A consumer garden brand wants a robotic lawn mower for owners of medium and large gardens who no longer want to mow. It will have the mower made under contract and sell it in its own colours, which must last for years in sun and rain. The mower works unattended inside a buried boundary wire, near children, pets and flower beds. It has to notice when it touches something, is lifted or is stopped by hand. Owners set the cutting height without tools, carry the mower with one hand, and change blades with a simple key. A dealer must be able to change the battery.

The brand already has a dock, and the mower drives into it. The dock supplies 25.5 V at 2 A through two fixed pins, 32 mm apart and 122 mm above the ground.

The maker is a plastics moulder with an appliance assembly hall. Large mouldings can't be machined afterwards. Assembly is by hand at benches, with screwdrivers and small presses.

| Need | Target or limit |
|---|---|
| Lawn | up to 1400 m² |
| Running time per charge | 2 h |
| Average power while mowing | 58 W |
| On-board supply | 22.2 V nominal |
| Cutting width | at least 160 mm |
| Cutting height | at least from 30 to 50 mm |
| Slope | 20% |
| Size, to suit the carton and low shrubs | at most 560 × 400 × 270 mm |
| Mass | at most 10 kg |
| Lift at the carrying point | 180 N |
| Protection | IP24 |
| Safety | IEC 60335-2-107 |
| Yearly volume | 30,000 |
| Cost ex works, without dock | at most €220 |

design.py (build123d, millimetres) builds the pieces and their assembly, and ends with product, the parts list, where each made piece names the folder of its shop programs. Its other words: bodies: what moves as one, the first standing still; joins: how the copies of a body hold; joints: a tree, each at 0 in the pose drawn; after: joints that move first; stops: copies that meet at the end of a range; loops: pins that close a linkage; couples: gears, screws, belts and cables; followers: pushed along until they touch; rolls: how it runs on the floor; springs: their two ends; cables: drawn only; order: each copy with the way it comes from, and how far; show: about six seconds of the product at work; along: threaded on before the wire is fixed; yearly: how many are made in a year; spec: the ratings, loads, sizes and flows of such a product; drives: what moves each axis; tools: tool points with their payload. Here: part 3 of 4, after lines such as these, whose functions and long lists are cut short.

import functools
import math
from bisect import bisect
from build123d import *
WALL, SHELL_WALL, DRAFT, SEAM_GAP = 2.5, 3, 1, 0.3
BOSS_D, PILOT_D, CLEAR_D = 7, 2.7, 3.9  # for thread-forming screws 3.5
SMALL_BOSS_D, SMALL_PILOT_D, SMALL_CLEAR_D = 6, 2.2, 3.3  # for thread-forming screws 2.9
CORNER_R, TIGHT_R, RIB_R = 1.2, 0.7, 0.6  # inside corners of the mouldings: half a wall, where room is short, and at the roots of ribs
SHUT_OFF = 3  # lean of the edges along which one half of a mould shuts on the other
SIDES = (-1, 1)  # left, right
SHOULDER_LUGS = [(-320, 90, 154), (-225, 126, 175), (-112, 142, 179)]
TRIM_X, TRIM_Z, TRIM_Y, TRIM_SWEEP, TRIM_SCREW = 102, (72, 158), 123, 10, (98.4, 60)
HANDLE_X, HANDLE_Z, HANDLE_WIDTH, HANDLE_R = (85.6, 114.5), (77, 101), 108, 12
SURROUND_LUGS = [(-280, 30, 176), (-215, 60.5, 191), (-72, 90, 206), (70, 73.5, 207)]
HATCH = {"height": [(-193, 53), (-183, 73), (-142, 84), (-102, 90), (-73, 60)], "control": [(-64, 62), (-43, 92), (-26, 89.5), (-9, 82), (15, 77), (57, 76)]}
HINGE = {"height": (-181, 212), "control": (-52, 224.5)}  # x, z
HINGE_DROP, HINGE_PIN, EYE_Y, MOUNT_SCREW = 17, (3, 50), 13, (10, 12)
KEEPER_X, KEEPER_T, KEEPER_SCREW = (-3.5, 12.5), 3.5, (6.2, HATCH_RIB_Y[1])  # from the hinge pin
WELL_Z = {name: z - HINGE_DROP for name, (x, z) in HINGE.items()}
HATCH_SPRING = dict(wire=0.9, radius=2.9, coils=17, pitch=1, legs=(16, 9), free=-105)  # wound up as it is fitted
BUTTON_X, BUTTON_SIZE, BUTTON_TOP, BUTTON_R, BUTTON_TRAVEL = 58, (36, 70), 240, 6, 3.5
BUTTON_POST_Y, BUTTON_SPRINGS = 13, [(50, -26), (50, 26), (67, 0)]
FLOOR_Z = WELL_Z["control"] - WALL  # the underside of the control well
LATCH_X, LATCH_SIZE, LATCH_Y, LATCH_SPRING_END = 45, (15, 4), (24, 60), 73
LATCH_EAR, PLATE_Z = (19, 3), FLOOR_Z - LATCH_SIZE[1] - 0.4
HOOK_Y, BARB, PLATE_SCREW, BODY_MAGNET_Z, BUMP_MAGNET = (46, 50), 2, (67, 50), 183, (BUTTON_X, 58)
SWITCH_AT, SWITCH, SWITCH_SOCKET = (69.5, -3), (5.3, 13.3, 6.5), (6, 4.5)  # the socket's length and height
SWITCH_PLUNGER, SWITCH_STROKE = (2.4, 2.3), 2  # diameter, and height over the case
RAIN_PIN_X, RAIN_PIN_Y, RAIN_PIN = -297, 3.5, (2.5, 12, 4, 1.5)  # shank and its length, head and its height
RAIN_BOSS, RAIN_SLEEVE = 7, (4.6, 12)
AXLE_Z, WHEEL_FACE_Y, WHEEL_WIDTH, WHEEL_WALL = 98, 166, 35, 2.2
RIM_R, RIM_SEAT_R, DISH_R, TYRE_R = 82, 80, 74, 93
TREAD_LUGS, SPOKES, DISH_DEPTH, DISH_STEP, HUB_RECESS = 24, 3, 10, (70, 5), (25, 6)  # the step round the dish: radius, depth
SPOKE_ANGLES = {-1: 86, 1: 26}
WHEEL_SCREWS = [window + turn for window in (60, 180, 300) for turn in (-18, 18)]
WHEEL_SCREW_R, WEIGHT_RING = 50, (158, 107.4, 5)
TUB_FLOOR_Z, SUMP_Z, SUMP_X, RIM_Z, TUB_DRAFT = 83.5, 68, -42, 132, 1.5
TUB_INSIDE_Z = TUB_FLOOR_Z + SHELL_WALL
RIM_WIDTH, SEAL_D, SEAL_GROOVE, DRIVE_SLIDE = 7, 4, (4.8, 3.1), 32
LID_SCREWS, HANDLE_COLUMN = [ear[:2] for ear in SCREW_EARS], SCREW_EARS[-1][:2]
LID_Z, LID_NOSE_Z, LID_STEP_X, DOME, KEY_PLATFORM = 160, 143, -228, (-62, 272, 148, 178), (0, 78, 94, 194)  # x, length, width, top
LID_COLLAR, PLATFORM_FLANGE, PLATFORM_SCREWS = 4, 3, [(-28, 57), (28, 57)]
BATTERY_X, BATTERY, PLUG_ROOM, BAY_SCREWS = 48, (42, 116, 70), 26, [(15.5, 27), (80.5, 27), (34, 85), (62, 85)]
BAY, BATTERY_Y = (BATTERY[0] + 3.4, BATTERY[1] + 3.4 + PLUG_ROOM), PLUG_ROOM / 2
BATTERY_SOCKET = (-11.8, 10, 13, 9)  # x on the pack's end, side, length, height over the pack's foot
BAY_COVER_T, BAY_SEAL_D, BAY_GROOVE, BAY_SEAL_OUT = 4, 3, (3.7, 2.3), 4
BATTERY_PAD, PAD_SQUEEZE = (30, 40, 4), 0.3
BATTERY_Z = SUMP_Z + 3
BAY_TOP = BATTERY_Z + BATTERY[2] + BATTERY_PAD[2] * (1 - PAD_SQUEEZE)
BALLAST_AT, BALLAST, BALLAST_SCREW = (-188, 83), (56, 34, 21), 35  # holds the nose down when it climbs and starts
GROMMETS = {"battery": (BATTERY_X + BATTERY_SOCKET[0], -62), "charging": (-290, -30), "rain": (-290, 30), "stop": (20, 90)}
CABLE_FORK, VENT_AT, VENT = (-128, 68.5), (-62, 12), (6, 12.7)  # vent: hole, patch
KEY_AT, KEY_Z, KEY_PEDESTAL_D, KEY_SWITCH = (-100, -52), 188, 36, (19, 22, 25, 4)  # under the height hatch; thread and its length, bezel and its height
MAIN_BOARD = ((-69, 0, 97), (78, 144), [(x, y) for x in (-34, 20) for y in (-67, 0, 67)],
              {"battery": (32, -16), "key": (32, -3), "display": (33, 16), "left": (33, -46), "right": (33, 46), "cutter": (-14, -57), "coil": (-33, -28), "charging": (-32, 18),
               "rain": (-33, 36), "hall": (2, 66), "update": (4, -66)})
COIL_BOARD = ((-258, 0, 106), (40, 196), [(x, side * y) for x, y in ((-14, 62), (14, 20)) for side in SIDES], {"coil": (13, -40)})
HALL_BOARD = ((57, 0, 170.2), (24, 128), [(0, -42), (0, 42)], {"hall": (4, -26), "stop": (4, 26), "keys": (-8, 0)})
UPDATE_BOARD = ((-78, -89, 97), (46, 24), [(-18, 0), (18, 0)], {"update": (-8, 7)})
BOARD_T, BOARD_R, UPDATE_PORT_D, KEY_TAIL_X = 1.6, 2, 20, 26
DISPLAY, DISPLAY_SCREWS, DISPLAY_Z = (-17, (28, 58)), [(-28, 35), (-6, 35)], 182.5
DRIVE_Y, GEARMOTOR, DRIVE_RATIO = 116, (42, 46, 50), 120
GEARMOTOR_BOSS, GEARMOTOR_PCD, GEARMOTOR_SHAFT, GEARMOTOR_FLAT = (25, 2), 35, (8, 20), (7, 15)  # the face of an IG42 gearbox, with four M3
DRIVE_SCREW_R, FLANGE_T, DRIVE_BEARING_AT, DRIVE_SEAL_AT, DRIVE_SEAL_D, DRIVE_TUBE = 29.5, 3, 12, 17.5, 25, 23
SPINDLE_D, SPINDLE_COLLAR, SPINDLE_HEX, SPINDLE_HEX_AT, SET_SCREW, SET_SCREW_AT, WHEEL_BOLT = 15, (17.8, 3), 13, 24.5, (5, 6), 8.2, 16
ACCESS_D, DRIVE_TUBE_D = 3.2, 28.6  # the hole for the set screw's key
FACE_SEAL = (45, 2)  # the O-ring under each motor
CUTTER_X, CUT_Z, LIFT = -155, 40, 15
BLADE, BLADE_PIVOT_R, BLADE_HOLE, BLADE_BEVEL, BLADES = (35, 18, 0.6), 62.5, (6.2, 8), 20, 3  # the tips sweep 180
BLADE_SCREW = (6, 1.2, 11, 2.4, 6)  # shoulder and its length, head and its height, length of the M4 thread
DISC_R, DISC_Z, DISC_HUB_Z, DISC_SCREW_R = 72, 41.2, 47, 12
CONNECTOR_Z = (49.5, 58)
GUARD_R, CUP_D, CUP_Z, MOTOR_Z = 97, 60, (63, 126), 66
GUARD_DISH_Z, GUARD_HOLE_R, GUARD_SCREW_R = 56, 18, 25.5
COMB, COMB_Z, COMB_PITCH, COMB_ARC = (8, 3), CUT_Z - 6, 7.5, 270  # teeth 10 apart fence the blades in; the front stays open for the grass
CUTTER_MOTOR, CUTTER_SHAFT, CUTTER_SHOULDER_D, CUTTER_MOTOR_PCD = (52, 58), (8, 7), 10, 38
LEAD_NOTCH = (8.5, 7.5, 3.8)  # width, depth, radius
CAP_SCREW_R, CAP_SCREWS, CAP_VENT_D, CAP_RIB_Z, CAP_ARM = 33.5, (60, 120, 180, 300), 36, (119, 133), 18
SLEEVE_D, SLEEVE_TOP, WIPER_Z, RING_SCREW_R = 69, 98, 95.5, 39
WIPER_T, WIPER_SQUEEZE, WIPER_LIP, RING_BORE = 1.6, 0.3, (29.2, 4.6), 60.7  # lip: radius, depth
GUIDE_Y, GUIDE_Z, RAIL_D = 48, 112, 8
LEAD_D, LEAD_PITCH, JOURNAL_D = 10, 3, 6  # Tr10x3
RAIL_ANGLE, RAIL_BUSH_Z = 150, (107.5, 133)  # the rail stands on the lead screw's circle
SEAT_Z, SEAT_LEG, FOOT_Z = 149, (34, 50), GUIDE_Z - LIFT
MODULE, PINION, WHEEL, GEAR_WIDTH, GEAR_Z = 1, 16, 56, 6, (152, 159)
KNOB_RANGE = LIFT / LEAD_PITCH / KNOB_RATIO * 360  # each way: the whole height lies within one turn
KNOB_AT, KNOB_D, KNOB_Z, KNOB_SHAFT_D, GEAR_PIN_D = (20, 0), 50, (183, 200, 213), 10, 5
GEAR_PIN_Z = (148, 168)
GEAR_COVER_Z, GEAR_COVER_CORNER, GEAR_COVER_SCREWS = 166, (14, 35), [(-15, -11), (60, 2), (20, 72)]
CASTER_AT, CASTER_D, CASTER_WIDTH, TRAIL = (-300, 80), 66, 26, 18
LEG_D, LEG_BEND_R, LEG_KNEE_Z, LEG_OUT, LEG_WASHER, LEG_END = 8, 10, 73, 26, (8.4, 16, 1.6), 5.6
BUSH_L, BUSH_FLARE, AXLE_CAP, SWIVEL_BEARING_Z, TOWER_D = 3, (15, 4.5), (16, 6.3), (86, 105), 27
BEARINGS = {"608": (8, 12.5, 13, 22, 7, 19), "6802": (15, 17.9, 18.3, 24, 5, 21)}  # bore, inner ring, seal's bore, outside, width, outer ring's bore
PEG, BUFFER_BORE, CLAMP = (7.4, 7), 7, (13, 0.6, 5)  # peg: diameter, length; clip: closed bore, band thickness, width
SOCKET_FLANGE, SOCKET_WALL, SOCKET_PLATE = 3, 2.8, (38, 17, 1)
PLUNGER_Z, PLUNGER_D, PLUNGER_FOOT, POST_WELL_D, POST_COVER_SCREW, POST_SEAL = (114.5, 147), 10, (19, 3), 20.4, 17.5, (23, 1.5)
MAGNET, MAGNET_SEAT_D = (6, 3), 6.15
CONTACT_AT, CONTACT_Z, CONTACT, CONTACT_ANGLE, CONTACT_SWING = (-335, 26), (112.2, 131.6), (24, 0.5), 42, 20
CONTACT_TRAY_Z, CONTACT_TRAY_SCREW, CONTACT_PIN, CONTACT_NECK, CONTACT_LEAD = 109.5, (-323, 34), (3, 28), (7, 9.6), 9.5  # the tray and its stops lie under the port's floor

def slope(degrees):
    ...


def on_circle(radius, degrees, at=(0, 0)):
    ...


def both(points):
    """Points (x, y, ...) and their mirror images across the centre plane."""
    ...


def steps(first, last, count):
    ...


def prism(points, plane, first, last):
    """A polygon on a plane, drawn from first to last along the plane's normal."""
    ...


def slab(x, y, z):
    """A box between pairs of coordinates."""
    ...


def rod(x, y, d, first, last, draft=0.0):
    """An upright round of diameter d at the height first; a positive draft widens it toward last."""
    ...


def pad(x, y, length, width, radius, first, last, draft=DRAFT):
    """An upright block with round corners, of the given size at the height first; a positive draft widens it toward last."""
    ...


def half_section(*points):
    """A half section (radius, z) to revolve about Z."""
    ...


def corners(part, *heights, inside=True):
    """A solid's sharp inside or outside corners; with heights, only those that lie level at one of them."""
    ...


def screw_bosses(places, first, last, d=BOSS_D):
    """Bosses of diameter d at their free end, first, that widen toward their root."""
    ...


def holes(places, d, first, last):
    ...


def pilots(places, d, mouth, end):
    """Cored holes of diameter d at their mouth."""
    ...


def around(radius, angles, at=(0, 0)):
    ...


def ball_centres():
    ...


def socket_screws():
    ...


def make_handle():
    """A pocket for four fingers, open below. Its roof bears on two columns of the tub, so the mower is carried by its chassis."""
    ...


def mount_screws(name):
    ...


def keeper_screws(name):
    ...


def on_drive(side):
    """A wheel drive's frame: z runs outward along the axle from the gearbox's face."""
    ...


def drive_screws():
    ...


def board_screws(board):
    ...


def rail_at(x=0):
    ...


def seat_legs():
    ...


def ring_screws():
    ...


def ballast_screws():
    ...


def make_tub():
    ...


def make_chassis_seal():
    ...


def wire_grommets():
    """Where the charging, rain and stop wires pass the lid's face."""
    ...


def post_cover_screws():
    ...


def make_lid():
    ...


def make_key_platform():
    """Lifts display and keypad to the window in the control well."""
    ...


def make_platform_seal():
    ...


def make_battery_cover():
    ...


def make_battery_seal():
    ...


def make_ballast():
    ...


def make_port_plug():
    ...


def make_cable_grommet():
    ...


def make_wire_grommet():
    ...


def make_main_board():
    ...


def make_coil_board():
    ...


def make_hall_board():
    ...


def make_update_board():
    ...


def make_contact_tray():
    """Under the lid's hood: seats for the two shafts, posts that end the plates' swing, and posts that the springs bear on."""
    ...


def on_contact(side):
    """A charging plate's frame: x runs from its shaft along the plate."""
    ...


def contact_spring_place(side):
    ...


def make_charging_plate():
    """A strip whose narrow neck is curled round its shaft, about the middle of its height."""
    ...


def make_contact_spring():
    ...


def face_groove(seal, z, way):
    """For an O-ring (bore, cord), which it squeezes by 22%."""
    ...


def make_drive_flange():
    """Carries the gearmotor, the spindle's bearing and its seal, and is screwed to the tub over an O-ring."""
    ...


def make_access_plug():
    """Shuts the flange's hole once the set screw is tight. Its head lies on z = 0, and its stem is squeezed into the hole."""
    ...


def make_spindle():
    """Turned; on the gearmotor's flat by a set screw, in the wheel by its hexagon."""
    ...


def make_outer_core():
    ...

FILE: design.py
def make_inner_core():
    back, hub, tip = -WHEEL_WIDTH, DRIVE_Y + SPINDLE_HEX_AT - WHEEL_FACE_Y, -HUB_RECESS[1] - WHEEL_WALL
    with BuildPart() as p:
        revolve(half_section((0, hub), (20, hub), (38, back), (TYRE_R - 1, back), (TYRE_R - 1, back + WALL), (38.6, back + WALL), (20.6, hub + WALL), (10, hub + WALL), (9.7, tip), (0, tip)), Axis.Z)
        fillet(corners(p.part, hub + WALL), CORNER_R)
        with BuildSketch(Plane.XY.offset(hub)):
            RegularPolygon(SPINDLE_HEX / 2 + 0.05, 6, major_radius=False)
        extrude(amount=tip - hub, taper=-DRAFT / 2, mode=Mode.SUBTRACT)
        for k in range(6):
            add(prism([(9, hub + 1), (20.4, hub + 1), (34, back + 3.5), (36, back + 3.5), (9, tip - 7)], Plane.XZ, -0.7, 0.7).rotate(Axis.Z, 60 * k + 30))
        for k in range(0, TREAD_LUGS, 2):  # keys that enter the tread's cells
            add(Rot(0, 0, (k + 0.5) * 360 / TREAD_LUGS) * pad(RIM_SEAT_R + 6.2, 0, 2, 18, 0.5, back + WALL + 5, back + 1))
        fillet(corners(p.part, back + WALL), TIGHT_R)
        add(holes(around(WHEEL_SCREW_R, WHEEL_SCREWS), CLEAR_D, back, back + WALL), mode=Mode.SUBTRACT)
    return p.part


def make_tread():
    """A hollow ring, open toward the inner core, with ribs inside and lugs outside."""
    back, r = WALL - WHEEL_WIDTH, RIM_SEAT_R
    with BuildPart() as p:
        revolve(half_section((r, back), (TYRE_R + 0.3, back), (TYRE_R, -3.5), (TYRE_R - 1.5, -1.6), (RIM_R + 0.3, -0.6), (RIM_R + 0.3, -WALL), (r, -WALL)), Axis.Z)
        with BuildSketch(Plane.XY.offset(back)) as cells:
            Circle(TYRE_R - 3)
            Circle(r + 2.5, mode=Mode.SUBTRACT)
            with PolarLocations(r + 6, TREAD_LUGS):
                Rectangle(12, 2.4, mode=Mode.SUBTRACT)
        extrude(cells.sketch, amount=-back - 5, mode=Mode.SUBTRACT)
        lug = Solid.make_loft([Wire.make_polygon([(x, -w, back), (x, w, back), (x, w, z), (x, -w, z)]) for x, w, z in ((TYRE_R - 1, 3.2, -9), (AXLE_Z - 0.03, 2, -11))])
        add([lug.rotate(Axis.Z, k * 360 / TREAD_LUGS) for k in range(TREAD_LUGS)])
    return p.part


def make_weight_ring():
    """Weights the driven wheel for grip on slopes, without loading its bearing."""
    with BuildPart() as p:
        with BuildSketch():
            Circle(WEIGHT_RING[0] / 2)
            Circle(WEIGHT_RING[1] / 2, mode=Mode.SUBTRACT)
        extrude(amount=WEIGHT_RING[2])
    return p.part


# ---- Casters

def leg_points(side):
    top = SWIVEL_BEARING_Z[1] + BEARINGS["608"][4] + LEG_END
    return [(0, 0, top), (0, 0, LEG_KNEE_Z), (0, side * LEG_OUT, LEG_KNEE_Z), (TRAIL, side * LEG_OUT, CASTER_D / 2), (TRAIL, -side * (CASTER_WIDTH / 2 + LEG_END), CASTER_D / 2)]


def caster_leg(side):
    with BuildPart() as p:
        with BuildLine() as path:
            FilletPolyline(*leg_points(side), radius=LEG_BEND_R)
        with BuildSketch(Plane.XY.offset(leg_points(side)[0][2])):
            Circle(LEG_D / 2)
        sweep(path=path.line)
    return p.part


def make_left_leg():
    return caster_leg(-1)


def make_right_leg():
    return caster_leg(1)


def make_caster_half():
    """From the wheel's middle plane. Two pegs and two sockets join it to its twin."""
    r, w, (seat, width) = CASTER_D / 2, CASTER_WIDTH / 2, BEARINGS["608"][3:5]
    seat /= 2
    with BuildPart() as p:
        with BuildSketch(Plane.XZ) as s:
            Polygon((seat - 1.5, 0), (seat + 2, 0), (seat + 2.2, w - WALL), (r - 3.4, w - WALL), (r - WALL, 0), (r, 0), (r - 1, w), (seat + 0.5, w), (seat + 0.02, w - 0.5), (seat - 0.045, w - width), (seat - 1.4, w - width), align=None)
            fillet(s.vertices().sort_by_distance((r - 1, w))[0], 6)
            fillet(s.vertices().sort_by_distance((r - 3.4, w - WALL))[0], 3.5)
        revolve(axis=Axis.Z)
        add(screw_bosses(around(22, (45, 225)), 0, w - 1, 6.5) + screw_bosses(around(22, (135, 315)), 0, w - 1, 4) + pilots(around(22, (135, 315)), 3.05, 0, -5))
        add(pilots(around(22, (45, 225)), 3, 0, w - WALL), mode=Mode.SUBTRACT)
    return p.part


def make_leg_bush():
    """Its nose bears on a bearing's inner ring, and its flared bore sits on the leg's bend, which begins at z = 0."""
    (d, depth), bore, bend = BUSH_FLARE, LEG_D / 2 + 0.1, LEG_BEND_R - LEG_D / 2
    start, end = (bore, -math.sqrt(bend ** 2 - (LEG_BEND_R - bore) ** 2)), (LEG_BEND_R - math.sqrt(bend ** 2 - depth ** 2), -depth)
    with BuildPart() as p:
        with BuildSketch(Plane.XZ):
            with BuildLine():
                Polyline(end, (d / 2, -depth), (d / 2 - 0.2, 0), (6, 0.6), (6, BUSH_L), (bore - 0.04, BUSH_L), start)
                RadiusArc(start, end, -bend)
            make_face()
        revolve(axis=Axis.Z)
    return p.part


def make_tower_cap():
    """Stretched over a caster tower's top, at z = 0, so that what passes the bearings stays out of the chassis."""
    r, room = TOWER_D / 2 - 0.5, LEG_WASHER[2] + AXLE_CAP[1] + 1
    with BuildPart() as p:
        revolve(half_section((r, -6), (r + 2, -6), (r + 1.8, 1.5), (r - 0.8, 2.5), (r - 1.4, room + 1.6), (0, room + 1.6), (0, room), (r - 3, room), (r - 2.4, 0.8), (r - 1.6, 0), (r, 0)), Axis.Z)
    return p.part


def make_bearing_spacer():
    return ring(LEG_D + 0.2, 12, 0, CASTER_WIDTH - 2 * BEARINGS["608"][4])


# ---- Cutter and height unit, about the cutter's axis

def motor_screws():
    return around(CUTTER_MOTOR_PCD / 2, range(45, 360, 90))


def guard_screws():
    return around(GUARD_SCREW_R, range(0, 360, 90))


def lead_notch(grow=0):
    """In the cylinder's rim, for the motor's lead."""
    (width, deep, radius), top = LEAD_NOTCH, CUP_Z[1]
    with BuildPart() as p:
        with BuildSketch(Plane.YZ.offset(CUP_D / 2 - 6)) as mouth:
            with Locations((0, top)):
                Trapezoid(width + 2 * grow, deep + grow, 90 + SHUT_OFF, align=(Align.CENTER, Align.MAX))
            fillet(mouth.vertices().group_by(Axis.Y)[0], radius + grow)
        extrude(amount=26)
    return p.part


def make_cylinder():
    """The cup in which the cutter motor rises and falls."""
    (low, top), r = CUP_Z, CUP_D / 2
    with BuildPart() as p:
        revolve(half_section((12.6, low), (r - 1.2, low), (r - 0.3, low + 1), (r + 0.3, top), (r - 2.2, top), (r - 2.8, MOTOR_Z), (12.6, MOTOR_Z)), Axis.Z)
        add([rod(x, y, SMALL_BOSS_D + 1.6, top, top - 7.5, -DRAFT) for x, y in around(CAP_SCREW_R, CAP_SCREWS)])
        add(screw_bosses(guard_screws(), GUARD_DISH_Z, low + 0.5, SMALL_BOSS_D))
        add(holes(around(CAP_SCREW_R, CAP_SCREWS), SMALL_PILOT_D, top - 8, top) + holes(motor_screws(), 4.5, low, MOTOR_Z) + pilots(guard_screws(), SMALL_PILOT_D, GUARD_DISH_Z, low + 0.5), mode=Mode.SUBTRACT)
        revolve(face_groove(FACE_SEAL, MOTOR_Z, -1), Axis.Z, mode=Mode.SUBTRACT)
        add(lead_notch(), mode=Mode.SUBTRACT)
    return p.part


def make_cylinder_cap():
    """On the cup's rim; two ribbed arms, tied by a cross rib, carry the lead screw's nut and the rail's bush."""
    low, top, (foot, crest) = CUP_Z[1], CUP_Z[1] + WALL, CAP_RIB_Z
    nut, bush, between = (0, GUIDE_Y), rail_at(), (90 + RAIL_ANGLE) / 2

    def rib(angle, first, last, aside, z):
        return Rot(0, 0, angle) * pad((first + last) / 2, aside, last - first, 2, 0.5, top, z, -DRAFT / 2)

    with BuildPart() as p:
        with BuildSketch(Plane.XY.offset(low)):
            Polygon((0, 0), nut, bush, align=None)
            offset(amount=CAP_ARM / 2)
            Circle(CUP_D / 2 + 1)
            with Locations(*around(CAP_SCREW_R, CAP_SCREWS)):
                Circle(4.5)
                Circle(SMALL_CLEAR_D / 2, mode=Mode.SUBTRACT)
            Circle(CAP_VENT_D / 2, mode=Mode.SUBTRACT)  # lets the motor's heat out
        extrude(amount=WALL)
        revolve(half_section((CUP_D / 2 - 4.3, low), (CUP_D / 2 - 4.2, low - 1.8), (CUP_D / 2 - 2.7, low - 1.8), (CUP_D / 2 - 2.35, low)), Axis.Z)
        add([rod(*nut, LEAD_D + 5, GUIDE_Z, low + 1, DRAFT), *(rod(*bush, RAIL_D + 5, z, low + 1, DRAFT) for z in RAIL_BUSH_Z)])
        for angle, aside in ((90, CAP_ARM / 2 - 1.4), (RAIL_ANGLE, RAIL_D / 2 + 1.8)):
            add([rib(angle, first, GUIDE_Y + 1, way * aside, z) for first, z in ((CAP_VENT_D / 2, crest), (CUP_D / 2 + 0.2, foot)) for way in (-1, 1)])
        chord = GUIDE_Y * math.cos(math.radians(between - 90))
        add([rib(between + 90, 6.8 - GUIDE_Y / 2, GUIDE_Y / 2 - 5, -chord, z) for z in CAP_RIB_Z])
        add([rod(*nut, LEAD_D, GUIDE_Z, top), rod(*bush, RAIL_D + 0.1, *RAIL_BUSH_Z)], mode=Mode.SUBTRACT)  # Tr10x3, and the rail's reamed bore
    return p.part


def make_wiper():
    """Its flange is clamped on the sleeve's ledge, at z = 0. The lip hangs toward the grass and presses on the cup at every height."""
    r, (lip, deep) = SLEEVE_D / 2, WIPER_LIP
    with BuildPart() as p:
        revolve(half_section((r - 0.3, 0), (r - 0.3, WIPER_T), (lip + 2.1, WIPER_T), (lip, 0.8 - deep), (lip + 0.3, -deep), (lip + 1.8, -deep), (r - 2.2, 0)), Axis.Z)
    return p.part


def make_guide_ring():
    """Centred in the sleeve's rim, it clamps the wiper and guides the cup just over the lip."""
    r, bore, top, foot = SLEEVE_D / 2, RING_BORE / 2, SLEEVE_TOP + WALL, WIPER_Z + WIPER_T - WIPER_SQUEEZE
    with BuildPart() as p:
        revolve(half_section((bore, foot), (r - 0.4, foot), (r - 0.06, foot + 0.4), (r - 0.06, SLEEVE_TOP), (r + WALL, SLEEVE_TOP), (r + WALL, top), (bore + 0.8, top), (bore, top - 0.8)), Axis.Z)
        with BuildSketch(Plane.XY.offset(SLEEVE_TOP)):
            with Locations(*ring_screws()):
                Circle(4)
        extrude(amount=WALL)
        add(holes(ring_screws(), SMALL_CLEAR_D, SLEEVE_TOP, top), mode=Mode.SUBTRACT)
    return p.part


def make_guard():
    """A shield over the disc. Collars in its dish find the cup's four bosses, and a comb on its rim reaches below the blades."""
    top, low, dish, r, (long, t) = CUP_Z[0], CUT_Z + 4, GUARD_DISH_Z, CUP_D / 2, COMB
    tooth = [pad(GUARD_R - 2.2 + long / 2, 0, long, t, 1, low, z, -DRAFT) for z in (COMB_Z, low + 5)]
    with BuildPart() as p:
        revolve(half_section((GUARD_HOLE_R, dish), (r - 1.1, dish), (r - 0.8, top), (r + 2, top), (GUARD_R - 8, low + 11), (GUARD_R - 0.6, low + 7), (GUARD_R, low), (GUARD_R - 2.2, low), (GUARD_R - 2.7, low + 5.6),
                             (GUARD_R - 8.7, low + 8.8), (r + 1.8, top - WALL), (r + 1.3, dish - WALL), (GUARD_HOLE_R, dish - WALL)), Axis.Z)
        add([Rot(0, 0, k * COMB_PITCH - COMB_ARC / 2) * half for k in range(round(COMB_ARC / COMB_PITCH) + 1) for half in tooth])
        add(screw_bosses(guard_screws(), dish + 2, dish - 1, SMALL_BOSS_D + 3))
        add([rod(x, y, SMALL_BOSS_D + 0.2, dish, dish + 2, 5) for x, y in guard_screws()] + holes(guard_screws(), SMALL_CLEAR_D, dish - WALL, dish), mode=Mode.SUBTRACT)
    return p.part


def d_section(d, across, z):
    """A round with one flat toward +x."""
    with BuildSketch(Plane.XY.offset(z)) as s:
        Circle(d / 2)
        with Locations((across - d / 2, 0)):
            Rectangle(d, d, align=(Align.MIN, Align.CENTER), mode=Mode.SUBTRACT)
    return s.sketch


def disc_screws():
    return around(DISC_SCREW_R, range(60, 360, 120))


def make_disc_connector():
    low, top = CONNECTOR_Z
    with BuildPart() as p:
        add([rod(0, 0, 2 * DISC_SCREW_R + 9.2, low, low + 2.8, -2), rod(0, 0, 13, top, low + 1, 2), *(rod(x, y, 8, low + 6.5, low + 1, 2) for x, y in disc_screws())])
        extrude(d_section(CUTTER_SHAFT[0] + 0.05, CUTTER_SHAFT[1] + 0.05, low), amount=top - low, mode=Mode.SUBTRACT)
        add(holes(disc_screws(), 4, low, top), mode=Mode.SUBTRACT)  # M4
    return p.part


def blade_pivots():
    return around(BLADE_PIVOT_R, range(0, 360, 360 // BLADES))


def make_disc():
    low, hub = DISC_Z, DISC_HUB_Z
    with BuildPart() as p:
        revolve(half_section((6.5, hub), (20, hub), (30, low), (DISC_R, low), (DISC_R, low + 3), (DISC_R - 2.2, low + 3), (DISC_R - 2.4, low + WALL), (30.7, low + WALL), (20.7, hub + WALL), (6.5, hub + WALL)), Axis.Z)
        add(screw_bosses(blade_pivots(), low + 8, low + 1, 10))
        for k in range(BLADES):
            add(prism([(25, low + 4), (31, low + 1), (BLADE_PIVOT_R - 4, low + 1), (BLADE_PIVOT_R - 4, low + 5.4), (25, low + 5.4)], Plane.XZ, -0.8, 0.8).rotate(Axis.Z, k * 360 / BLADES))
        add(holes(blade_pivots(), 5, low, low + 9) + holes(disc_screws(), 4.5, hub, hub + WALL), mode=Mode.SUBTRACT)
    return p.part


def make_blade():
    """About its pivot; both long edges are ground."""
    (length, width, t), (hole, heel) = BLADE, BLADE_HOLE
    with BuildPart() as p:
        with BuildSketch(Plane.YZ.offset(-heel)):
            Polygon((-width / 2, 0), (width / 2, 0), (width / 2 - t / slope(BLADE_BEVEL), t), (t / slope(BLADE_BEVEL) - width / 2, t), align=None)
        extrude(amount=length)
        Cylinder(hole / 2, 4 * t, mode=Mode.SUBTRACT)
    return p.part


def make_blade_screw():
    """A shoulder screw; its shoulder's face is at z = 0 and its thread points up."""
    shoulder_d, length, head, height, thread = BLADE_SCREW
    with BuildPart() as p:
        revolve(half_section((0, thread), (2, thread), (2, 0), (shoulder_d / 2, 0), (shoulder_d / 2, -length), (head / 2, -length), (head / 2, -length - 1), (head / 2 - 1.4, -length - height), (0, -length - height)), Axis.Z)
        with BuildSketch(Plane.XY.offset(-length - height)):
            RegularPolygon(1.5, 6, major_radius=False)
        extrude(amount=2, mode=Mode.SUBTRACT)
    return p.part


def make_lead_screw():
    """Tr10x3 between two journals; the upper one ends in a knurl for the output gear."""
    low, top, r, j = TUB_INSIDE_Z + 1.5, GEAR_Z[0] + GEAR_WIDTH, LEAD_D / 2, JOURNAL_D / 2
    with BuildPart() as p:
        revolve(half_section((0, low), (j - 0.4, low), (j, low + 0.4), (j, FOOT_Z), (r - 1, FOOT_Z), (r, FOOT_Z + 1), (r, top_stop_z() - 1.2), (r - 1, top_stop_z() - 0.2), (j, top_stop_z() - 0.2),
                        (j, top - 0.4), (j - 0.4, top), (0, top)), Axis.Z)
    return p.part


def top_stop_z():
    return CUP_Z[1] + WALL + LIFT


def make_rail():
    with BuildPart() as p:
        with BuildSketch(Plane.XY.offset(TUB_INSIDE_Z)):
            Circle(RAIL_D / 2)
        extrude(amount=SEAT_Z + WALL + 1.5 - TUB_INSIDE_Z)
        chamfer(p.edges().filter_by(GeomType.CIRCLE), 0.5)
    return p.part


def double_gear_at():
    """As far from the knob as from the lead screw: one centre distance."""
    a, b, reach = Vector(KNOB_AT), Vector(0, GUIDE_Y), MODULE * (PINION + WHEEL) / 2
    across = Vector((b - a).Y, -(b - a).X).normalized() * math.sqrt(reach ** 2 - (b - a).length ** 2 / 4)
    return tuple((a + b) / 2 + across)[:2]


def make_lift_seat():
    """A table over the cylinder that holds lead screw and rail, and carries the gears' pins."""
    top, foot = SEAT_Z + WALL, FOOT_Z + 3
    with BuildPart() as p:
        with BuildSketch(Plane.XY.offset(SEAT_Z)):
            leg_x, leg_y = SEAT_LEG
            Polygon((-leg_x, -leg_y), (leg_x, -leg_y), GEAR_COVER_SCREWS[1], (GEAR_COVER_SCREWS[1][0], leg_y), GEAR_COVER_SCREWS[2], (-leg_x, leg_y), align=None)
            offset(amount=9)
            with Locations(rail_at()):
                Circle(9)
        extrude(amount=WALL)
        add([rod(x, y, 11.6, foot, SEAT_Z + 1, DRAFT / 2) for x, y in seat_legs()] + screw_bosses(GEAR_COVER_SCREWS, top - 7.3, SEAT_Z + 1, SMALL_BOSS_D))
        add([rod(0, GUIDE_Y, JOURNAL_D + 6, top_stop_z(), SEAT_Z + 1, DRAFT), rod(*rail_at(), RAIL_D + 5, top + 4, SEAT_Z + 1, DRAFT)])
        add([rod(*KNOB_AT, GEAR_PIN_D + 2.4, GEAR_Z[1], SEAT_Z + 1, DRAFT / 2), rod(*KNOB_AT, GEAR_PIN_D, GEAR_Z[1], GEAR_Z[1] + 9, -DRAFT / 2),
             *(rod(*double_gear_at(), GEAR_PIN_D + 4, z, SEAT_Z + 1, DRAFT) for z in (GEAR_PIN_Z[0] - 1.8, GEAR_Z[0]))])
        add([rod(*KNOB_AT, 2.6, SEAT_Z, GEAR_Z[1] + 7.5, -DRAFT / 2), rod(*double_gear_at(), GEAR_PIN_D + 0.05, GEAR_PIN_Z[0], GEAR_Z[0], DRAFT / 2)], mode=Mode.SUBTRACT)
        add([rod(x, y, 7.6, foot + WALL, top, DRAFT / 2) for x, y in seat_legs()] + holes(seat_legs(), CLEAR_D, foot, foot + WALL) + pilots(GEAR_COVER_SCREWS, SMALL_PILOT_D, top, top - 9)
            + [rod(0, GUIDE_Y, JOURNAL_D + 0.2, top_stop_z(), top, DRAFT / 2), rod(*rail_at(), RAIL_D + 0.15, top + 2, SEAT_Z, DRAFT / 2)], mode=Mode.SUBTRACT)
    return p.part


def gear_face(teeth, z, backlash=0.15):
    """Involute teeth of 20 degrees, with a tooth on +x."""
    pitch = MODULE * teeth / 2
    base, tip, root = pitch * math.cos(math.radians(20)), pitch + MODULE, pitch - 1.25 * MODULE

    def half(r):
        involute = lambda a: math.tan(a) - a
        return math.degrees((math.pi * MODULE / 2 - backlash) / (2 * pitch) + involute(math.radians(20)) - involute(math.acos(min(base / r, 1))))

    radii, edges = steps(max(base, root), tip, 3), []
    for k in range(teeth):
        mid = 360 * k / teeth
        up, down = ([Vector(*on_circle(r, mid + way * half(r)), z) for r in radii] for way in (-1, 1))
        foot, last, following = (Vector(*on_circle(root, a), z) for a in (mid - half(radii[0]), mid + half(radii[0]), mid + 360 / teeth - half(radii[0])))
        edges += [Edge.make_three_point_arc(*up), Edge.make_line(up[-1], down[-1]), Edge.make_three_point_arc(*down[::-1]), Edge.make_line(last, following)]
        if root < base:
            edges += [Edge.make_line(foot, up[0]), Edge.make_line(down[0], last)]
    return Face(Wire(edges))


def gear_relief(hub, face, floor):
    """Cores a large gear out between its hub and its rim."""
    rim = MODULE * WHEEL / 2 - 3.3
    return half_section((hub, face), (hub + 0.1, floor), (rim - 0.1, floor), (rim, face))


def make_output_gear():
    with BuildPart() as p:
        extrude(gear_face(PINION, GEAR_Z[0]), amount=GEAR_WIDTH, dir=(0, 0, 1))
        add(rod(0, 0, JOURNAL_D - 0.06, GEAR_Z[0], GEAR_Z[1]), mode=Mode.SUBTRACT)
    return p.part


def make_double_gear():
    low, middle, top = GEAR_Z[0], GEAR_Z[0] + GEAR_WIDTH, GEAR_Z[1] + GEAR_WIDTH + 0.5
    with BuildPart() as p:
        extrude(gear_face(WHEEL, low), amount=GEAR_WIDTH, dir=(0, 0, 1))
        revolve(gear_relief(5, low, low + 3), Axis.Z, mode=Mode.SUBTRACT)
        extrude(gear_face(PINION, middle), amount=top - middle, dir=(0, 0, 1))
        add(rod(0, 0, GEAR_PIN_D + 0.42, low, top, -DRAFT / 2), mode=Mode.SUBTRACT)
    return p.part


def make_input_gear():
    """With the shaft that passes the lid and carries the knob on a flat."""
    low, collar, flat, top = GEAR_Z[1], GEAR_COVER_Z - 0.2, KNOB_Z[0] + 3, KNOB_Z[1] - WALL
    with BuildPart() as p:
        extrude(gear_face(WHEEL, low), amount=GEAR_WIDTH, dir=(0, 0, 1))
        revolve(gear_relief(6.6, low + GEAR_WIDTH, low + 3), Axis.Z, mode=Mode.SUBTRACT)
        add([rod(0, 0, KNOB_SHAFT_D + 0.2, collar, flat, -DRAFT / 2), rod(0, 0, KNOB_SHAFT_D + 3, low, collar)])
        extrude(d_section(KNOB_SHAFT_D - 1, KNOB_SHAFT_D - 2.5, flat), amount=top - flat, taper=DRAFT / 2)
        add([rod(0, 0, GEAR_PIN_D + 0.25, low, flat - 2, -DRAFT / 2), *pilots([(0, 0)], SMALL_PILOT_D, top, flat)], mode=Mode.SUBTRACT)
    return p.part


def gear_cover_plan(by, low, high):
    """Round the three gears."""
    centres = [KNOB_AT, double_gear_at(), GEAR_COVER_CORNER]
    return Solid.make_loft([Wire.make_polygon([(*at, z) for at in centres]).offset_2d(MODULE * WHEEL / 2 + 2.5 + by - (z - low) * slope(DRAFT)) for z in (low, high)], ruled=True)


def make_gear_cover():
    low = SEAT_Z + WALL
    with BuildPart() as p:
        add(gear_cover_plan(2.2, low, GEAR_COVER_Z + 2))
        fillet(corners(p.part, GEAR_COVER_Z + 2, inside=False), WALL)
        add(holes(GEAR_COVER_SCREWS, 12, low, low + WALL))
        add(gear_cover_plan(0.2, low, GEAR_COVER_Z), mode=Mode.SUBTRACT)
        fillet(corners(p.part, GEAR_COVER_Z), CORNER_R)
        add([rod(0, GUIDE_Y, 4, GEAR_Z[1] - 0.5, GEAR_COVER_Z + 1, DRAFT), rod(*double_gear_at(), GEAR_PIN_D + 4, GEAR_PIN_Z[1] + 2.3, GEAR_COVER_Z + 1, DRAFT)])
        add(rod(*double_gear_at(), GEAR_PIN_D + 0.1, GEAR_PIN_Z[1] + 0.3, GEAR_COVER_Z, DRAFT), mode=Mode.SUBTRACT)
        add(holes(GEAR_COVER_SCREWS, SMALL_CLEAR_D, low, low + WALL) + [rod(*KNOB_AT, KNOB_SHAFT_D + 0.45, GEAR_COVER_Z, GEAR_COVER_Z + 2)], mode=Mode.SUBTRACT)
    return p.part


def knob_body(depth):
    low, face, top = KNOB_Z
    with BuildPart() as p:
        add(rod(0, 0, KNOB_D - 2 * depth, face - depth, low - depth, 2))
        add([pad(way * 13.5, 0, 12 - 2 * depth, 10 - 2 * depth, 4 - depth, top - depth, face - 3, 3) for way in (-1, 1)])
    return p.part


def make_knob():
    """Its hub reaches into the lid's collar and keeps the O-ring there."""
    (low, face, _), hub = KNOB_Z, DOME[3] + LID_COLLAR - 0.4
    turn = gear_turns()[2]
    with BuildPart() as p:
        add(knob_body(0))
        add(knob_body(WALL), mode=Mode.SUBTRACT)
        add(rod(0, 0, KNOB_SHAFT_D + 2.8, hub, face - 1, DRAFT))
        fillet(corners(p.part), CORNER_R)
        extrude(d_section(KNOB_SHAFT_D - 0.9, KNOB_SHAFT_D - 2.4, low + 3), amount=face - WALL - low - 3, taper=DRAFT / 2, mode=Mode.SUBTRACT)
        add([rod(0, 0, SMALL_CLEAR_D, low, face), rod(0, 0, KNOB_SHAFT_D + 0.3, hub, low + 3, -DRAFT / 2)], mode=Mode.SUBTRACT)
        with BuildSketch(Plane.XY.offset(face)):  # a tick for each millimetre of height from 25 to 55, every fifth long
            for k in range(-LIFT, LIFT + 1):
                with PolarLocations(KNOB_D / 2 - 0.8, 1, k * KNOB_RANGE / LIFT - turn):
                    Rectangle(2 if k % 5 else 4, 1, align=(Align.MAX, Align.CENTER))
        extrude(amount=0.4, both=True, mode=Mode.SUBTRACT)
    return p.part


# ======== Bought parts, to their sizes

def pan_screw(d, length, head, height, point):
    with BuildPart() as p:
        revolve(half_section((0, -length), (d / 2 - point * 0.4, -length), (d / 2, max(point, 0.4) - length), (d / 2, 0), (head / 2, 0), (head / 2, height * 0.55), (head / 3, height), (0, height)), Axis.Z)
        with BuildSketch(Plane.XY.offset(height)):
            Rectangle(head * 0.5, head * 0.12)
            Rectangle(head * 0.12, head * 0.5)
        extrude(amount=-height * 0.6, mode=Mode.SUBTRACT)
    return p.part


def make_screw():
    return pan_screw(3.5, 9.5, 6.6, 2.9, 2.8)


def make_long_screw():
    return pan_screw(3.5, 19, 6.6, 2.9, 2.8)


def make_cam_screw():
    return pan_screw(3.5, 32, 6.6, 2.9, 2.8)


def make_flange_screw():
    return pan_screw(3.5, 13, 6.6, 2.9, 2.8)


def make_small_screw():
    return pan_screw(2.9, 9.5, 5.5, 2.4, 2.3)


def make_gearmotor_screw():
    return pan_screw(3, 8, 5.6, 2.4, 0.4)


def make_disc_screw():
    return pan_screw(4, 8, 8, 3.1, 0.5)


def make_motor_screw():
    return pan_screw(4, 10, 8, 3.1, 0.5)


def ring(bore, outside, low, high):
    with BuildPart() as p:
        revolve(half_section((bore / 2, low), (outside / 2, low), (outside / 2, high), (bore / 2, high)), Axis.Z)
    return p.part


def make_set_screw():
    return ring(0, SET_SCREW[0], -SET_SCREW[1], 0)


def make_wheel_bolt():
    with BuildPart() as p:
        revolve(half_section((0, -WHEEL_BOLT), (3.4, -WHEEL_BOLT), (4, 0.6 - WHEEL_BOLT), (4, 0), (8.9, 0), (8.9, 1.2), (6.5, 2.2), (0, 2.2)), Axis.Z)
        with BuildSketch():
            RegularPolygon(6.5, 6, major_radius=False)
        extrude(amount=8)
        revolve(half_section((6.3, 8), (8, 7), (8, 8)), Axis.Z, mode=Mode.SUBTRACT)
    return p.part


def make_insert():
    return ring(4, 5, -6, 0)


def make_leg_washer():
    return ring(*LEG_WASHER[:2], 0, LEG_WASHER[2])


def make_shaft_washer():
    return ring(4.3, 12, 0, 1)


def make_axle_cap():
    r, height = AXLE_CAP[0] / 2, AXLE_CAP[1]
    with BuildPart() as p:
        with BuildSketch(Plane.XZ):
            with BuildLine():
                Polyline((0, height), (0, height - 0.4), (LEG_D / 2 - 0.045, 4.7), (LEG_D / 2 - 0.045, 1.1), (r - 0.7, 0), (r, 0), (r, 2.2))
                RadiusArc((r, 2.2), (0, height), -10)
            make_face()
        revolve(axis=Axis.Z)
    return p.part


def bearing_ring(name, outer):
    """The outer ring is drawn with its seals, which lie a little below its faces."""
    bore, inner, gap, outside, width, land = BEARINGS[name]
    if not outer:
        return ring(bore, inner, 0, width)
    with BuildPart() as p:
        revolve(half_section(*((d / 2, z) for d, z in ((gap, 0.4), (land, 0.4), (land, 0), (outside, 0), (outside, width), (land, width), (land, width - 0.4), (gap, width - 0.4)))), Axis.Z)
    return p.part


def make_caster_bearing_inner():
    return bearing_ring("608", False)


def make_caster_bearing_outer():
    return bearing_ring("608", True)


def make_wheel_bearing_inner():
    return bearing_ring("6802", False)


def make_wheel_bearing_outer():
    return bearing_ring("6802", True)


def make_shaft_seal():
    with BuildPart() as p:
        revolve(half_section((DRIVE_SEAL_D / 2, 0), (DRIVE_SEAL_D / 2, 5), (8.2, 5), (8.2, 3), (7.5, 1.4), (7.5, 1), (8.8, 0.4), (9.2, 3.8), (10.8, 3.8), (10.8, 0)), Axis.Z)
    return p.part


def o_ring(bore, cord):
    with BuildPart() as p:
        Torus((bore + cord) / 2, cord / 2)
    return p.part


def make_drive_o_ring():
    return o_ring(*FACE_SEAL)


def make_knob_o_ring():
    return o_ring(9.5, 2)


def make_key_o_ring():
    return o_ring(KEY_SWITCH[0], 1.5)


def make_post_o_ring():
    return o_ring(*POST_SEAL)


def make_stop_switch():
    """From its foot; the plunger stands on y = 0, and the keyed socket looks along +y."""
    (width, length, height), (reach, high), y = SWITCH, SWITCH_SOCKET, SWITCH_AT[1]
    with BuildPart() as p:
        add([pad(0, y, width, length, 0.4, 0, height, 0), slab((-width / 2, width / 2), (y, y + length / 2 + reach), (height - high, height))])
        add([rod(0, 0, SWITCH_PLUNGER[0] + 0.1, height - 1 - SWITCH_STROKE, height), rod(0, 0, SWITCH_PLUNGER[0] + 1.1, height - 2 - SWITCH_STROKE, height - 1)], mode=Mode.SUBTRACT)
    return p.part


def make_switch_plunger():
    (d, high), height = SWITCH_PLUNGER, SWITCH[2]
    with BuildPart() as p:
        revolve(half_section((0, height - 2), (d / 2 + 0.5, height - 2), (d / 2 + 0.5, height - 1), (d / 2, height - 1), (d / 2, height + high - 0.4), (d / 2 - 0.4, height + high), (0, height + high)), Axis.Z)
    return p.part


def make_key_switch():
    """Its bezel lies on the panel, at z = 0, with a groove for an O-ring; two tabs stand on its back."""
    d, length, bezel_d, height = KEY_SWITCH
    with BuildPart() as p:
        revolve(half_section((6.03, -height), (bezel_d / 2 - 1, -height), (bezel_d / 2, 1 - height), (bezel_d / 2, 0), (d / 2 + 2, 0), (d / 2 + 2, -1.15), (d / 2, -1.15), (d / 2, length),
                             (0, length), (0, length - 6), (7.03, length - 6), (7.03, 2), (6.03, 2)), Axis.Z)
        add([pad(way * 2, 0, 0.8, 4.8, 0.2, length, length + 6, 0) for way in (-1, 1)])
    return p.part


def make_safety_key():
    """The lock's core with the key in it, switched on."""
    _, length, _, height = KEY_SWITCH
    with BuildPart() as p:
        revolve(half_section((0, -height), (6, -height), (6, 2.05), (7, 2.05), (7, length - 6.05), (0, length - 6.05)), Axis.Z)
        with BuildSketch(Plane.XZ):
            with Locations((0, -height - 8)):
                RectangleRounded(18, 14, 4)
            with Locations((0, -height - 1)):
                Rectangle(7, 4)
        extrude(amount=1.2, both=True)
    return p.part


def make_key_nut():
    with BuildPart() as p:
        with BuildSketch():
            RegularPolygon(11, 6, major_radius=False)
            Circle(KEY_SWITCH[0] / 2, mode=Mode.SUBTRACT)
        extrude(amount=3)
    return p.part


def make_vent():
    return ring(0, VENT[1], 0, 0.3)


def make_rain_sleeve():
    """A socket contact in its insulation, crimped to a rain wire and pushed on to the pin."""
    (d, length), pin = RAIN_SLEEVE, RAIN_PIN[0] / 2
    with BuildPart() as p:
        revolve(half_section((pin, 0), (d / 2, 0), (d / 2, 2 - length), (d / 2 - 0.8, -length), (0, -length), (0, -5.5), (pin, -5.5)), Axis.Z)
    return p.part


def make_gear_pin():
    return ring(0, GEAR_PIN_D, 0, GEAR_PIN_Z[1] - GEAR_PIN_Z[0])

def make_magnet():
    return ring(0, MAGNET[0], 0, MAGNET[1])


def make_hinge_pin():
    return ring(0, HINGE_PIN[0], 0, HINGE_PIN[1])


def make_contact_shaft():
    return ring(0, CONTACT_PIN[0], 0, CONTACT_PIN[1])


def make_buffer_clamp():
    return ring(CLAMP[0], CLAMP[0] + 2 * CLAMP[1], 0, CLAMP[2])


def make_gearmotor():
    """A three-stage planetary gearbox on a brushless motor; its face is at z = 0."""
    (d, box, motor), (boss, high) = GEARMOTOR, GEARMOTOR_BOSS
    with BuildPart() as p:
        revolve(half_section((0, -box - motor), (d / 2 - 3, -box - motor), (d / 2 - 1, 2 - box - motor), (d / 2 - 1, -box), (d / 2, -box), (d / 2, 0), (boss / 2, 0), (boss / 2, high),
                        (GEARMOTOR_SHAFT[0] / 2 + 0.03, high), (GEARMOTOR_SHAFT[0] / 2 + 0.03, -12), (14.2, -12), (14.2, -20.4), (0, -20.4)), Axis.Z)
        add(holes(around(GEARMOTOR_PCD / 2, range(0, 360, 90)), 3, -7, 0), mode=Mode.SUBTRACT)
    return p.part


def make_gearmotor_output():
    (d, length), (across, cut) = GEARMOTOR_SHAFT, GEARMOTOR_FLAT
    with BuildPart() as p:
        revolve(half_section((0, -20.2), (14, -20.2), (14, -12.2), (d / 2, -12.2), (d / 2, length - cut), (0, length - cut)), Axis.Z)
        extrude(d_section(d, across, length - cut), amount=cut)
    return p.part


def make_cutter_motor():
    """Its face is at z = 0, with the shaft below."""
    (d, length), r = CUTTER_MOTOR, CUTTER_SHOULDER_D / 2 + 0.03
    with BuildPart() as p:
        revolve(half_section((r, -2), (12.5, -2), (12.5, 0), (d / 2, 0), (d / 2, length - 2), (d / 2 - 2, length), (0, length), (0, length - 3.8), (r, length - 3.8), (r, length - 11.8),
                        (13.5, length - 11.8), (13.5, 9.8), (r, 9.8)), Axis.Z)
        add(holes(motor_screws(), 4, 0, 8.5), mode=Mode.SUBTRACT)
    return p.part


def make_cutter_rotor():
    (_, length), (d, across), shoulder_z, end = CUTTER_MOTOR, CUTTER_SHAFT, CONNECTOR_Z[1] - MOTOR_Z, CONNECTOR_Z[0] + 0.3 - MOTOR_Z
    with BuildPart() as p:
        r = CUTTER_SHOULDER_D / 2
        revolve(half_section((0, shoulder_z), (r, shoulder_z), (r, 10), (13, 10), (13, length - 12), (r, length - 12), (r, length - 4), (0, length - 4)), Axis.Z)
        extrude(d_section(d, across, end), amount=shoulder_z - end)
        add(rod(0, 0, 4, end, end + 10), mode=Mode.SUBTRACT)
    return p.part


def make_battery():
    with BuildPart() as p:
        with BuildSketch(Plane.XZ):
            RectangleRounded(BATTERY[0], BATTERY[2], 2, align=(Align.CENTER, Align.MIN))
        extrude(amount=BATTERY[1] / 2, both=True)
        fillet(p.edges().filter_by(Axis.Z), 1.9)
        x, side, length, z = BATTERY_SOCKET
        with Locations((x, -BATTERY[1] / 2, z)):
            Box(side, length, side, align=(Align.CENTER, Align.MAX, Align.CENTER))  # its socket, which looks up
    return p.part


def make_battery_pad():
    """Presses the pack onto the cover's ribs."""
    with BuildPart() as p:
        Box(*BATTERY_PAD, align=(Align.CENTER, Align.CENTER, Align.MIN))
    return p.part


def make_display():
    """An LCD on its carrier board."""
    x, size = DISPLAY
    with BuildPart() as p:
        with BuildSketch():
            with Locations((x, 0)):
                RectangleRounded(size[0] + 4, 2 * DISPLAY_SCREWS[0][1] + 8, 2)
            with Locations(*both(DISPLAY_SCREWS)):
                Circle(1.6, mode=Mode.SUBTRACT)
        extrude(amount=BOARD_T)
        with BuildSketch(Plane.XY.offset(BOARD_T)):
            with Locations((x, 0)):
                Rectangle(*size)
        extrude(amount=KEY_PLATFORM[3] - DISPLAY_Z - BOARD_T - 0.5)
    return p.part


def make_keypad():
    """A membrane with a window, nine keys in two rows, and a round boss in the tenth place."""
    with BuildPart() as p:
        with BuildSketch():
            RectangleRounded(KEY_PLATFORM[1] - 8, KEY_PLATFORM[2] - 10, 4)
        extrude(amount=1)
        with BuildSketch(Plane.XY.offset(1)):
            with Locations(*[(x, y) for x in (10, 24) for y in range(-28, 29, 14) if (x, y) != (10, -14)]):
                RectangleRounded(11, 11, 2)
            with Locations((10, -14)):
                Circle(2)
        extrude(amount=0.5)
        with BuildSketch(Plane.XY.offset(1)):
            with Locations((DISPLAY[0], 0)):
                RectangleRounded(*DISPLAY[1], 2)
        extrude(amount=-0.3, mode=Mode.SUBTRACT)
    return p.part


# ======== Where the copies stand

UP, CUTTER = Rot(180, 0, 0), Pos(CUTTER_X, 0, 0)


def from_above(places, z):
    return [Pos(x, y, z) for x, y in places]


def from_below(places, z):
    return [Pos(x, y, z) * UP for x, y in places]


def on_wheel(side):
    """The drive's frame, turned as the wheel stands."""
    return on_drive(side) * Rot(0, 0, -side * SPOKE_ANGLES[side])


def wheel_face(side):
    return on_wheel(side) * Pos(0, 0, WHEEL_FACE_Y - DRIVE_Y)


def on_caster(side):
    return Pos(CASTER_AT[0], side * CASTER_AT[1], 0)


def on_axle(side):
    """A caster wheel's middle: z runs along its axle toward the leg."""
    return on_caster(side) * Plane((TRAIL, 0, CASTER_D / 2), x_dir=(1, 0, 0), z_dir=(0, side, 0)).location


def on_hinge(name):
    return Pos(HINGE[name][0], 0, HINGE[name][1])


def hatch_spring_place(name):
    """The same spring holds the height hatch shut and, turned round, throws the control hatch open."""
    way = 1 if name == "control" else -1
    return on_hinge(name) * Plane((0, 0, 0), x_dir=(-way, 0, 0), z_dir=(0, way, 0)).location * Pos(0, 0, -HATCH_SPRING["pitch"] * HATCH_SPRING["coils"] / 2)


def on_latch(side):
    return Pos(LATCH_X, 0, FLOOR_Z - 0.2) * Rot(0, 0, 90 - 90 * side)


def gear_turns():
    """How far output, double and input gear are turned so that their teeth mesh."""
    def toward(a, b):
        return math.degrees(math.atan2(b[1] - a[1], b[0] - a[0]))

    screw, double = (0, GUIDE_Y), double_gear_at()
    turn = toward(double, screw)
    lag = (turn - toward(double, KNOB_AT)) * PINION / WHEEL
    return turn + 180 + 180 / PINION, turn, (toward(KNOB_AT, double) + 180 / WHEEL - lag) % (360 / WHEEL)


POSTS = ball_centres()
CASTER_BEARINGS = [place for side in SIDES for place in (*(on_caster(side) * Pos(0, 0, z) for z in SWIVEL_BEARING_Z),
                                                         *(on_axle(side) * Pos(0, 0, z) for z in (CASTER_WIDTH / 2 - BEARINGS["608"][4], -CASTER_WIDTH / 2)))]
LEG_ENDS = [place for side in SIDES for place in (on_caster(side) * Pos(0, 0, SWIVEL_BEARING_Z[1] + BEARINGS["608"][4]), on_axle(side) * UP * Pos(0, 0, CASTER_WIDTH / 2))]
BLADE_PLACES = [CUTTER * Rot(0, 0, k * 360 / BLADES) * Pos(BLADE_PIVOT_R, 0, 0) for k in range(BLADES)]
BOARDS = {"main": MAIN_BOARD, "coil": COIL_BOARD, "update": UPDATE_BOARD}
SCREWS = {
    "Screw": {
        "lid": from_above(both(LID_SCREWS), RIM_Z + WALL),
        **{f"wheel {side}": [wheel_face(side) * place for place in from_below(around(WHEEL_SCREW_R, WHEEL_SCREWS), -WHEEL_WIDTH)] for side in SIDES},
        "seat": [CUTTER * place for place in from_above(seat_legs(), FOOT_Z + 3 + WALL)],
        "posts": from_above(post_cover_screws(), LID_NOSE_Z + WALL),
        "tray": from_below(both([CONTACT_TRAY_SCREW]), CONTACT_TRAY_Z),
        "shells": [Pos(at) * UP for at in both(SHOULDER_LUGS)],
        "surround": [Pos(at) * UP for at in both(SURROUND_LUGS)],
        "sockets": [Pos(x, y, z - SOCKET_PLATE[2]) * UP for x, y, z in socket_screws()],
        "plate": from_below(both([PLATE_SCREW]), PLATE_Z - WALL),
    },
    "Long screw": {"ballast": from_above(ballast_screws(), TUB_INSIDE_Z + 0.5 + BALLAST[2])},
    "Cam screw": {"cam": from_below(both([(BUTTON_X, BUTTON_POST_Y)]), FLOOR_Z - LATCH_SIZE[1] + 0.5)},
    "Flange screw": {
        "battery": from_below(both(BAY_SCREWS), SUMP_Z - BAY_COVER_T),
        **{f"drive {side}": [on_drive(side) * Pos(x, y, FLANGE_T) for x, y in drive_screws()] for side in SIDES},
        "platform": from_above(both(PLATFORM_SCREWS), DOME[3] + PLATFORM_FLANGE),
        "handle": from_below(both([HANDLE_COLUMN]), HANDLE_Z[1] - SHELL_WALL),
    },
    "Small screw": {
        **{name: from_above(board_screws(board), board[0][2] + BOARD_T) for name, board in BOARDS.items()},
        "hall": from_below(board_screws(HALL_BOARD), HALL_BOARD[0][2]),
        "display": from_below(both(DISPLAY_SCREWS), DISPLAY_Z),
        "trim": from_below(both([TRIM_SCREW]), TRIM_Z[1] - 3.1),
        "cap": [CUTTER * place for place in from_above(around(CAP_SCREW_R, CAP_SCREWS), CUP_Z[1] + WALL)],
        "ring": [CUTTER * place for place in from_above(ring_screws(), SLEEVE_TOP + WALL)],
        "guard": [CUTTER * place for place in from_below(guard_screws(), GUARD_DISH_Z - WALL)],
        "knob": [CUTTER * Pos(*KNOB_AT, KNOB_Z[1])],
        "gears": [CUTTER * place for place in from_above(GEAR_COVER_SCREWS, SEAT_Z + 2 * WALL)],
        **{name: from_below(mount_screws(name), WELL_Z[name] - WALL) for name in HATCH},
        **{f"{name} keeper": from_below(keeper_screws(name), z - HINGE_PIN[0] / 2 - KEEPER_T) for name, (_, z) in HINGE.items()},
    },
}


def screws(*uses):
    """The names of the screws that have these uses."""
    return [f"{kind}-{n}" for kind, groups in SCREWS.items() for n, use in enumerate((use for use, places in groups.items() for _ in places), 1) if use in uses]


def copies(piece, places):
    return [place * piece for place in places]


if __name__ == "__main__":
    output_turn, double_turn, input_turn = gear_turns()
    assembly = Compound(children=[
        Pos() * make_tub(),  # Tub-1
        Pos() * make_lid(),  # Lid-1
        Pos(0, 0, RIM_Z - SEAL_GROOVE[1] / 2) * make_chassis_seal(),  # Chassis seal-1
        Pos(BATTERY_X, BATTERY_Y, BATTERY_Z) * make_battery(),  # Battery-1
        Pos(BATTERY_X, BATTERY_Y, BATTERY_Z + BATTERY[2]) * make_battery_pad(),  # Battery pad-1
        Pos() * make_battery_cover(),  # Battery cover-1
        Pos(0, 0, SUMP_Z - BAY_GROOVE[1] / 2) * make_battery_seal(),  # Battery seal-1
        *copies(make_ballast(), from_above(both([BALLAST_AT]), TUB_INSIDE_Z + 0.5)),  # Ballast
        Pos(*GROMMETS["battery"], BAY_TOP) * make_cable_grommet(),  # Cable grommet-1
        *copies(make_wire_grommet(), [Pos(x, y, z - WALL) for x, y, z in wire_grommets()]),  # Wire grommet
        Pos(*VENT_AT, DOME[3]) * make_vent(),  # Vent-1
        Pos(*KEY_AT, KEY_Z) * UP * make_key_switch(),  # Key switch-1
        Pos(*KEY_AT, KEY_Z) * UP * make_safety_key(),  # Safety key-1
        Pos(*KEY_AT, KEY_Z + 0.58) * make_key_o_ring(),  # Key O-ring-1
        Pos(*KEY_AT, KEY_Z - WALL) * UP * make_key_nut(),  # Key nut-1
        Pos() * make_handle(),  # Handle-1
        Pos(*UPDATE_BOARD[0][:2], TUB_FLOOR_Z) * make_port_plug(),  # Port plug-1
        Pos(MAIN_BOARD[0]) * make_main_board(),  # Main board-1
        Pos(COIL_BOARD[0]) * make_coil_board(),  # Coil board-1
        Pos(HALL_BOARD[0]) * make_hall_board(),  # Hall board-1
        Pos(UPDATE_BOARD[0]) * make_update_board(),  # Update board-1
        Pos() * make_key_platform(),  # Key platform-1
        Pos(0, 0, DOME[3] + 0.8) * make_platform_seal(),  # Platform seal-1
        Pos(0, 0, DISPLAY_Z) * make_display(),  # Display-1
        Pos(KEY_PLATFORM[0], 0, KEY_PLATFORM[3]) * make_keypad(),  # Keypad-1
        Pos() * make_contact_tray(),  # Contact tray-1
        *copies(make_contact_shaft(), from_above(both([CONTACT_AT]), RIM_Z + WALL - CONTACT_PIN[1])),  # Contact shaft
        *copies(make_charging_plate(), [on_contact(side) * Pos(0, 0, sum(CONTACT_Z) / 2) * Rot(90 - 90 * side, 0, 0) for side in SIDES]),  # Charging plate
        *copies(make_contact_spring(), [contact_spring_place(side) for side in SIDES]),  # Contact spring
        *copies(make_gearmotor(), [on_drive(side) for side in SIDES]),  # Gearmotor
        *copies(make_gearmotor_output(), [on_wheel(side) for side in SIDES]),  # Gearmotor output
        *copies(make_gearmotor_screw(), [on_drive(side) * Pos(x, y, FLANGE_T) for side in SIDES for x, y in around(GEARMOTOR_PCD / 2, range(0, 360, 90))]),  # Gearmotor screw
        *copies(make_drive_flange(), [on_drive(side) for side in SIDES]),  # Drive flange
        *copies(make_drive_o_ring(), [*(on_drive(side) * Pos(0, 0, 0.78) for side in SIDES), CUTTER * Pos(0, 0, MOTOR_Z - 0.78)]),  # Drive O-ring
        *copies(make_spindle(), [on_wheel(side) for side in SIDES]),  # Spindle
        *copies(make_set_screw(), [on_wheel(side) * Pos(GEARMOTOR_FLAT[0] - GEARMOTOR_SHAFT[0] / 2 + SET_SCREW[1], 0, SET_SCREW_AT) * Rot(0, 90, 0) for side in SIDES]),  # Set screw
        *copies(make_access_plug(), [on_drive(side) * Pos(DRIVE_TUBE_D / 2 + 0.15, 0, SET_SCREW_AT) * Rot(0, 90, 0) for side in SIDES]),  # Access plug
        *copies(make_wheel_bearing_inner(), [on_drive(side) * Pos(0, 0, DRIVE_BEARING_AT) for side in SIDES]),  # Wheel bearing inner
        *copies(make_wheel_bearing_outer(), [on_drive(side) * Pos(0, 0, DRIVE_BEARING_AT) for side in SIDES]),  # Wheel bearing outer
        *copies(make_shaft_seal(), [on_drive(side) * Pos(0, 0, DRIVE_SEAL_AT) for side in SIDES]),  # Shaft seal
        *copies(make_outer_core(), [wheel_face(side) for side in SIDES]),  # Outer core
        *copies(make_inner_core(), [wheel_face(side) for side in SIDES]),  # Inner core
        *copies(make_tread(), [wheel_face(side) for side in SIDES]),  # Tread
        *copies(make_weight_ring(), [wheel_face(side) * Pos(0, 0, WALL - WHEEL_WIDTH) for side in SIDES]),  # Weight ring
        *copies(make_wheel_bolt(), [wheel_face(side) * Pos(0, 0, -HUB_RECESS[1]) for side in SIDES]),  # Wheel bolt
        on_caster(-1) * make_left_leg(),  # Left leg-1
        on_caster(1) * make_right_leg(),  # Right leg-1
        *copies(make_caster_half(), [on_axle(side) * turn for side in SIDES for turn in (Pos(), UP)]),  # Caster half
        *copies(make_caster_bearing_inner(), CASTER_BEARINGS),  # Caster bearing inner
        *copies(make_caster_bearing_outer(), CASTER_BEARINGS),  # Caster bearing outer
        *copies(make_leg_bush(), [place for side in SIDES for place in (on_caster(side) * Pos(0, 0, SWIVEL_BEARING_Z[0] - BUSH_L), on_axle(side) * UP * Pos(0, 0, -CASTER_WIDTH / 2 - BUSH_L))]),  # Leg bush
        *copies(make_bearing_spacer(), [place * Pos(0, 0, BEARINGS["608"][4]) for k, place in enumerate(CASTER_BEARINGS) if k % 4 in (0, 3)]),  # Bearing spacer
        *copies(make_leg_washer(), LEG_ENDS),  # Leg washer
        *copies(make_axle_cap(), [place * Pos(0, 0, LEG_WASHER[2]) for place in LEG_ENDS]),  # Axle cap
        *copies(make_tower_cap(), LEG_ENDS[::2]),  # Tower cap
        CUTTER * make_cylinder(),  # Cylinder-1
        CUTTER * make_cylinder_cap(),  # Cylinder cap-1
        CUTTER * Pos(0, 0, WIPER_Z) * make_wiper(),  # Wiper-1
        CUTTER * make_guide_ring(),  # Guide ring-1
        CUTTER * Pos(0, 0, MOTOR_Z) * make_cutter_motor(),  # Cutter motor-1
        CUTTER * Pos(0, 0, MOTOR_Z) * make_cutter_rotor(),  # Cutter rotor-1
        CUTTER * make_guard(),  # Guard-1
        *copies(make_motor_screw(), [CUTTER * place for place in from_below(motor_screws(), CUP_Z[0] - 1)]),  # Motor screw
        CUTTER * make_disc_connector(),  # Disc connector-1
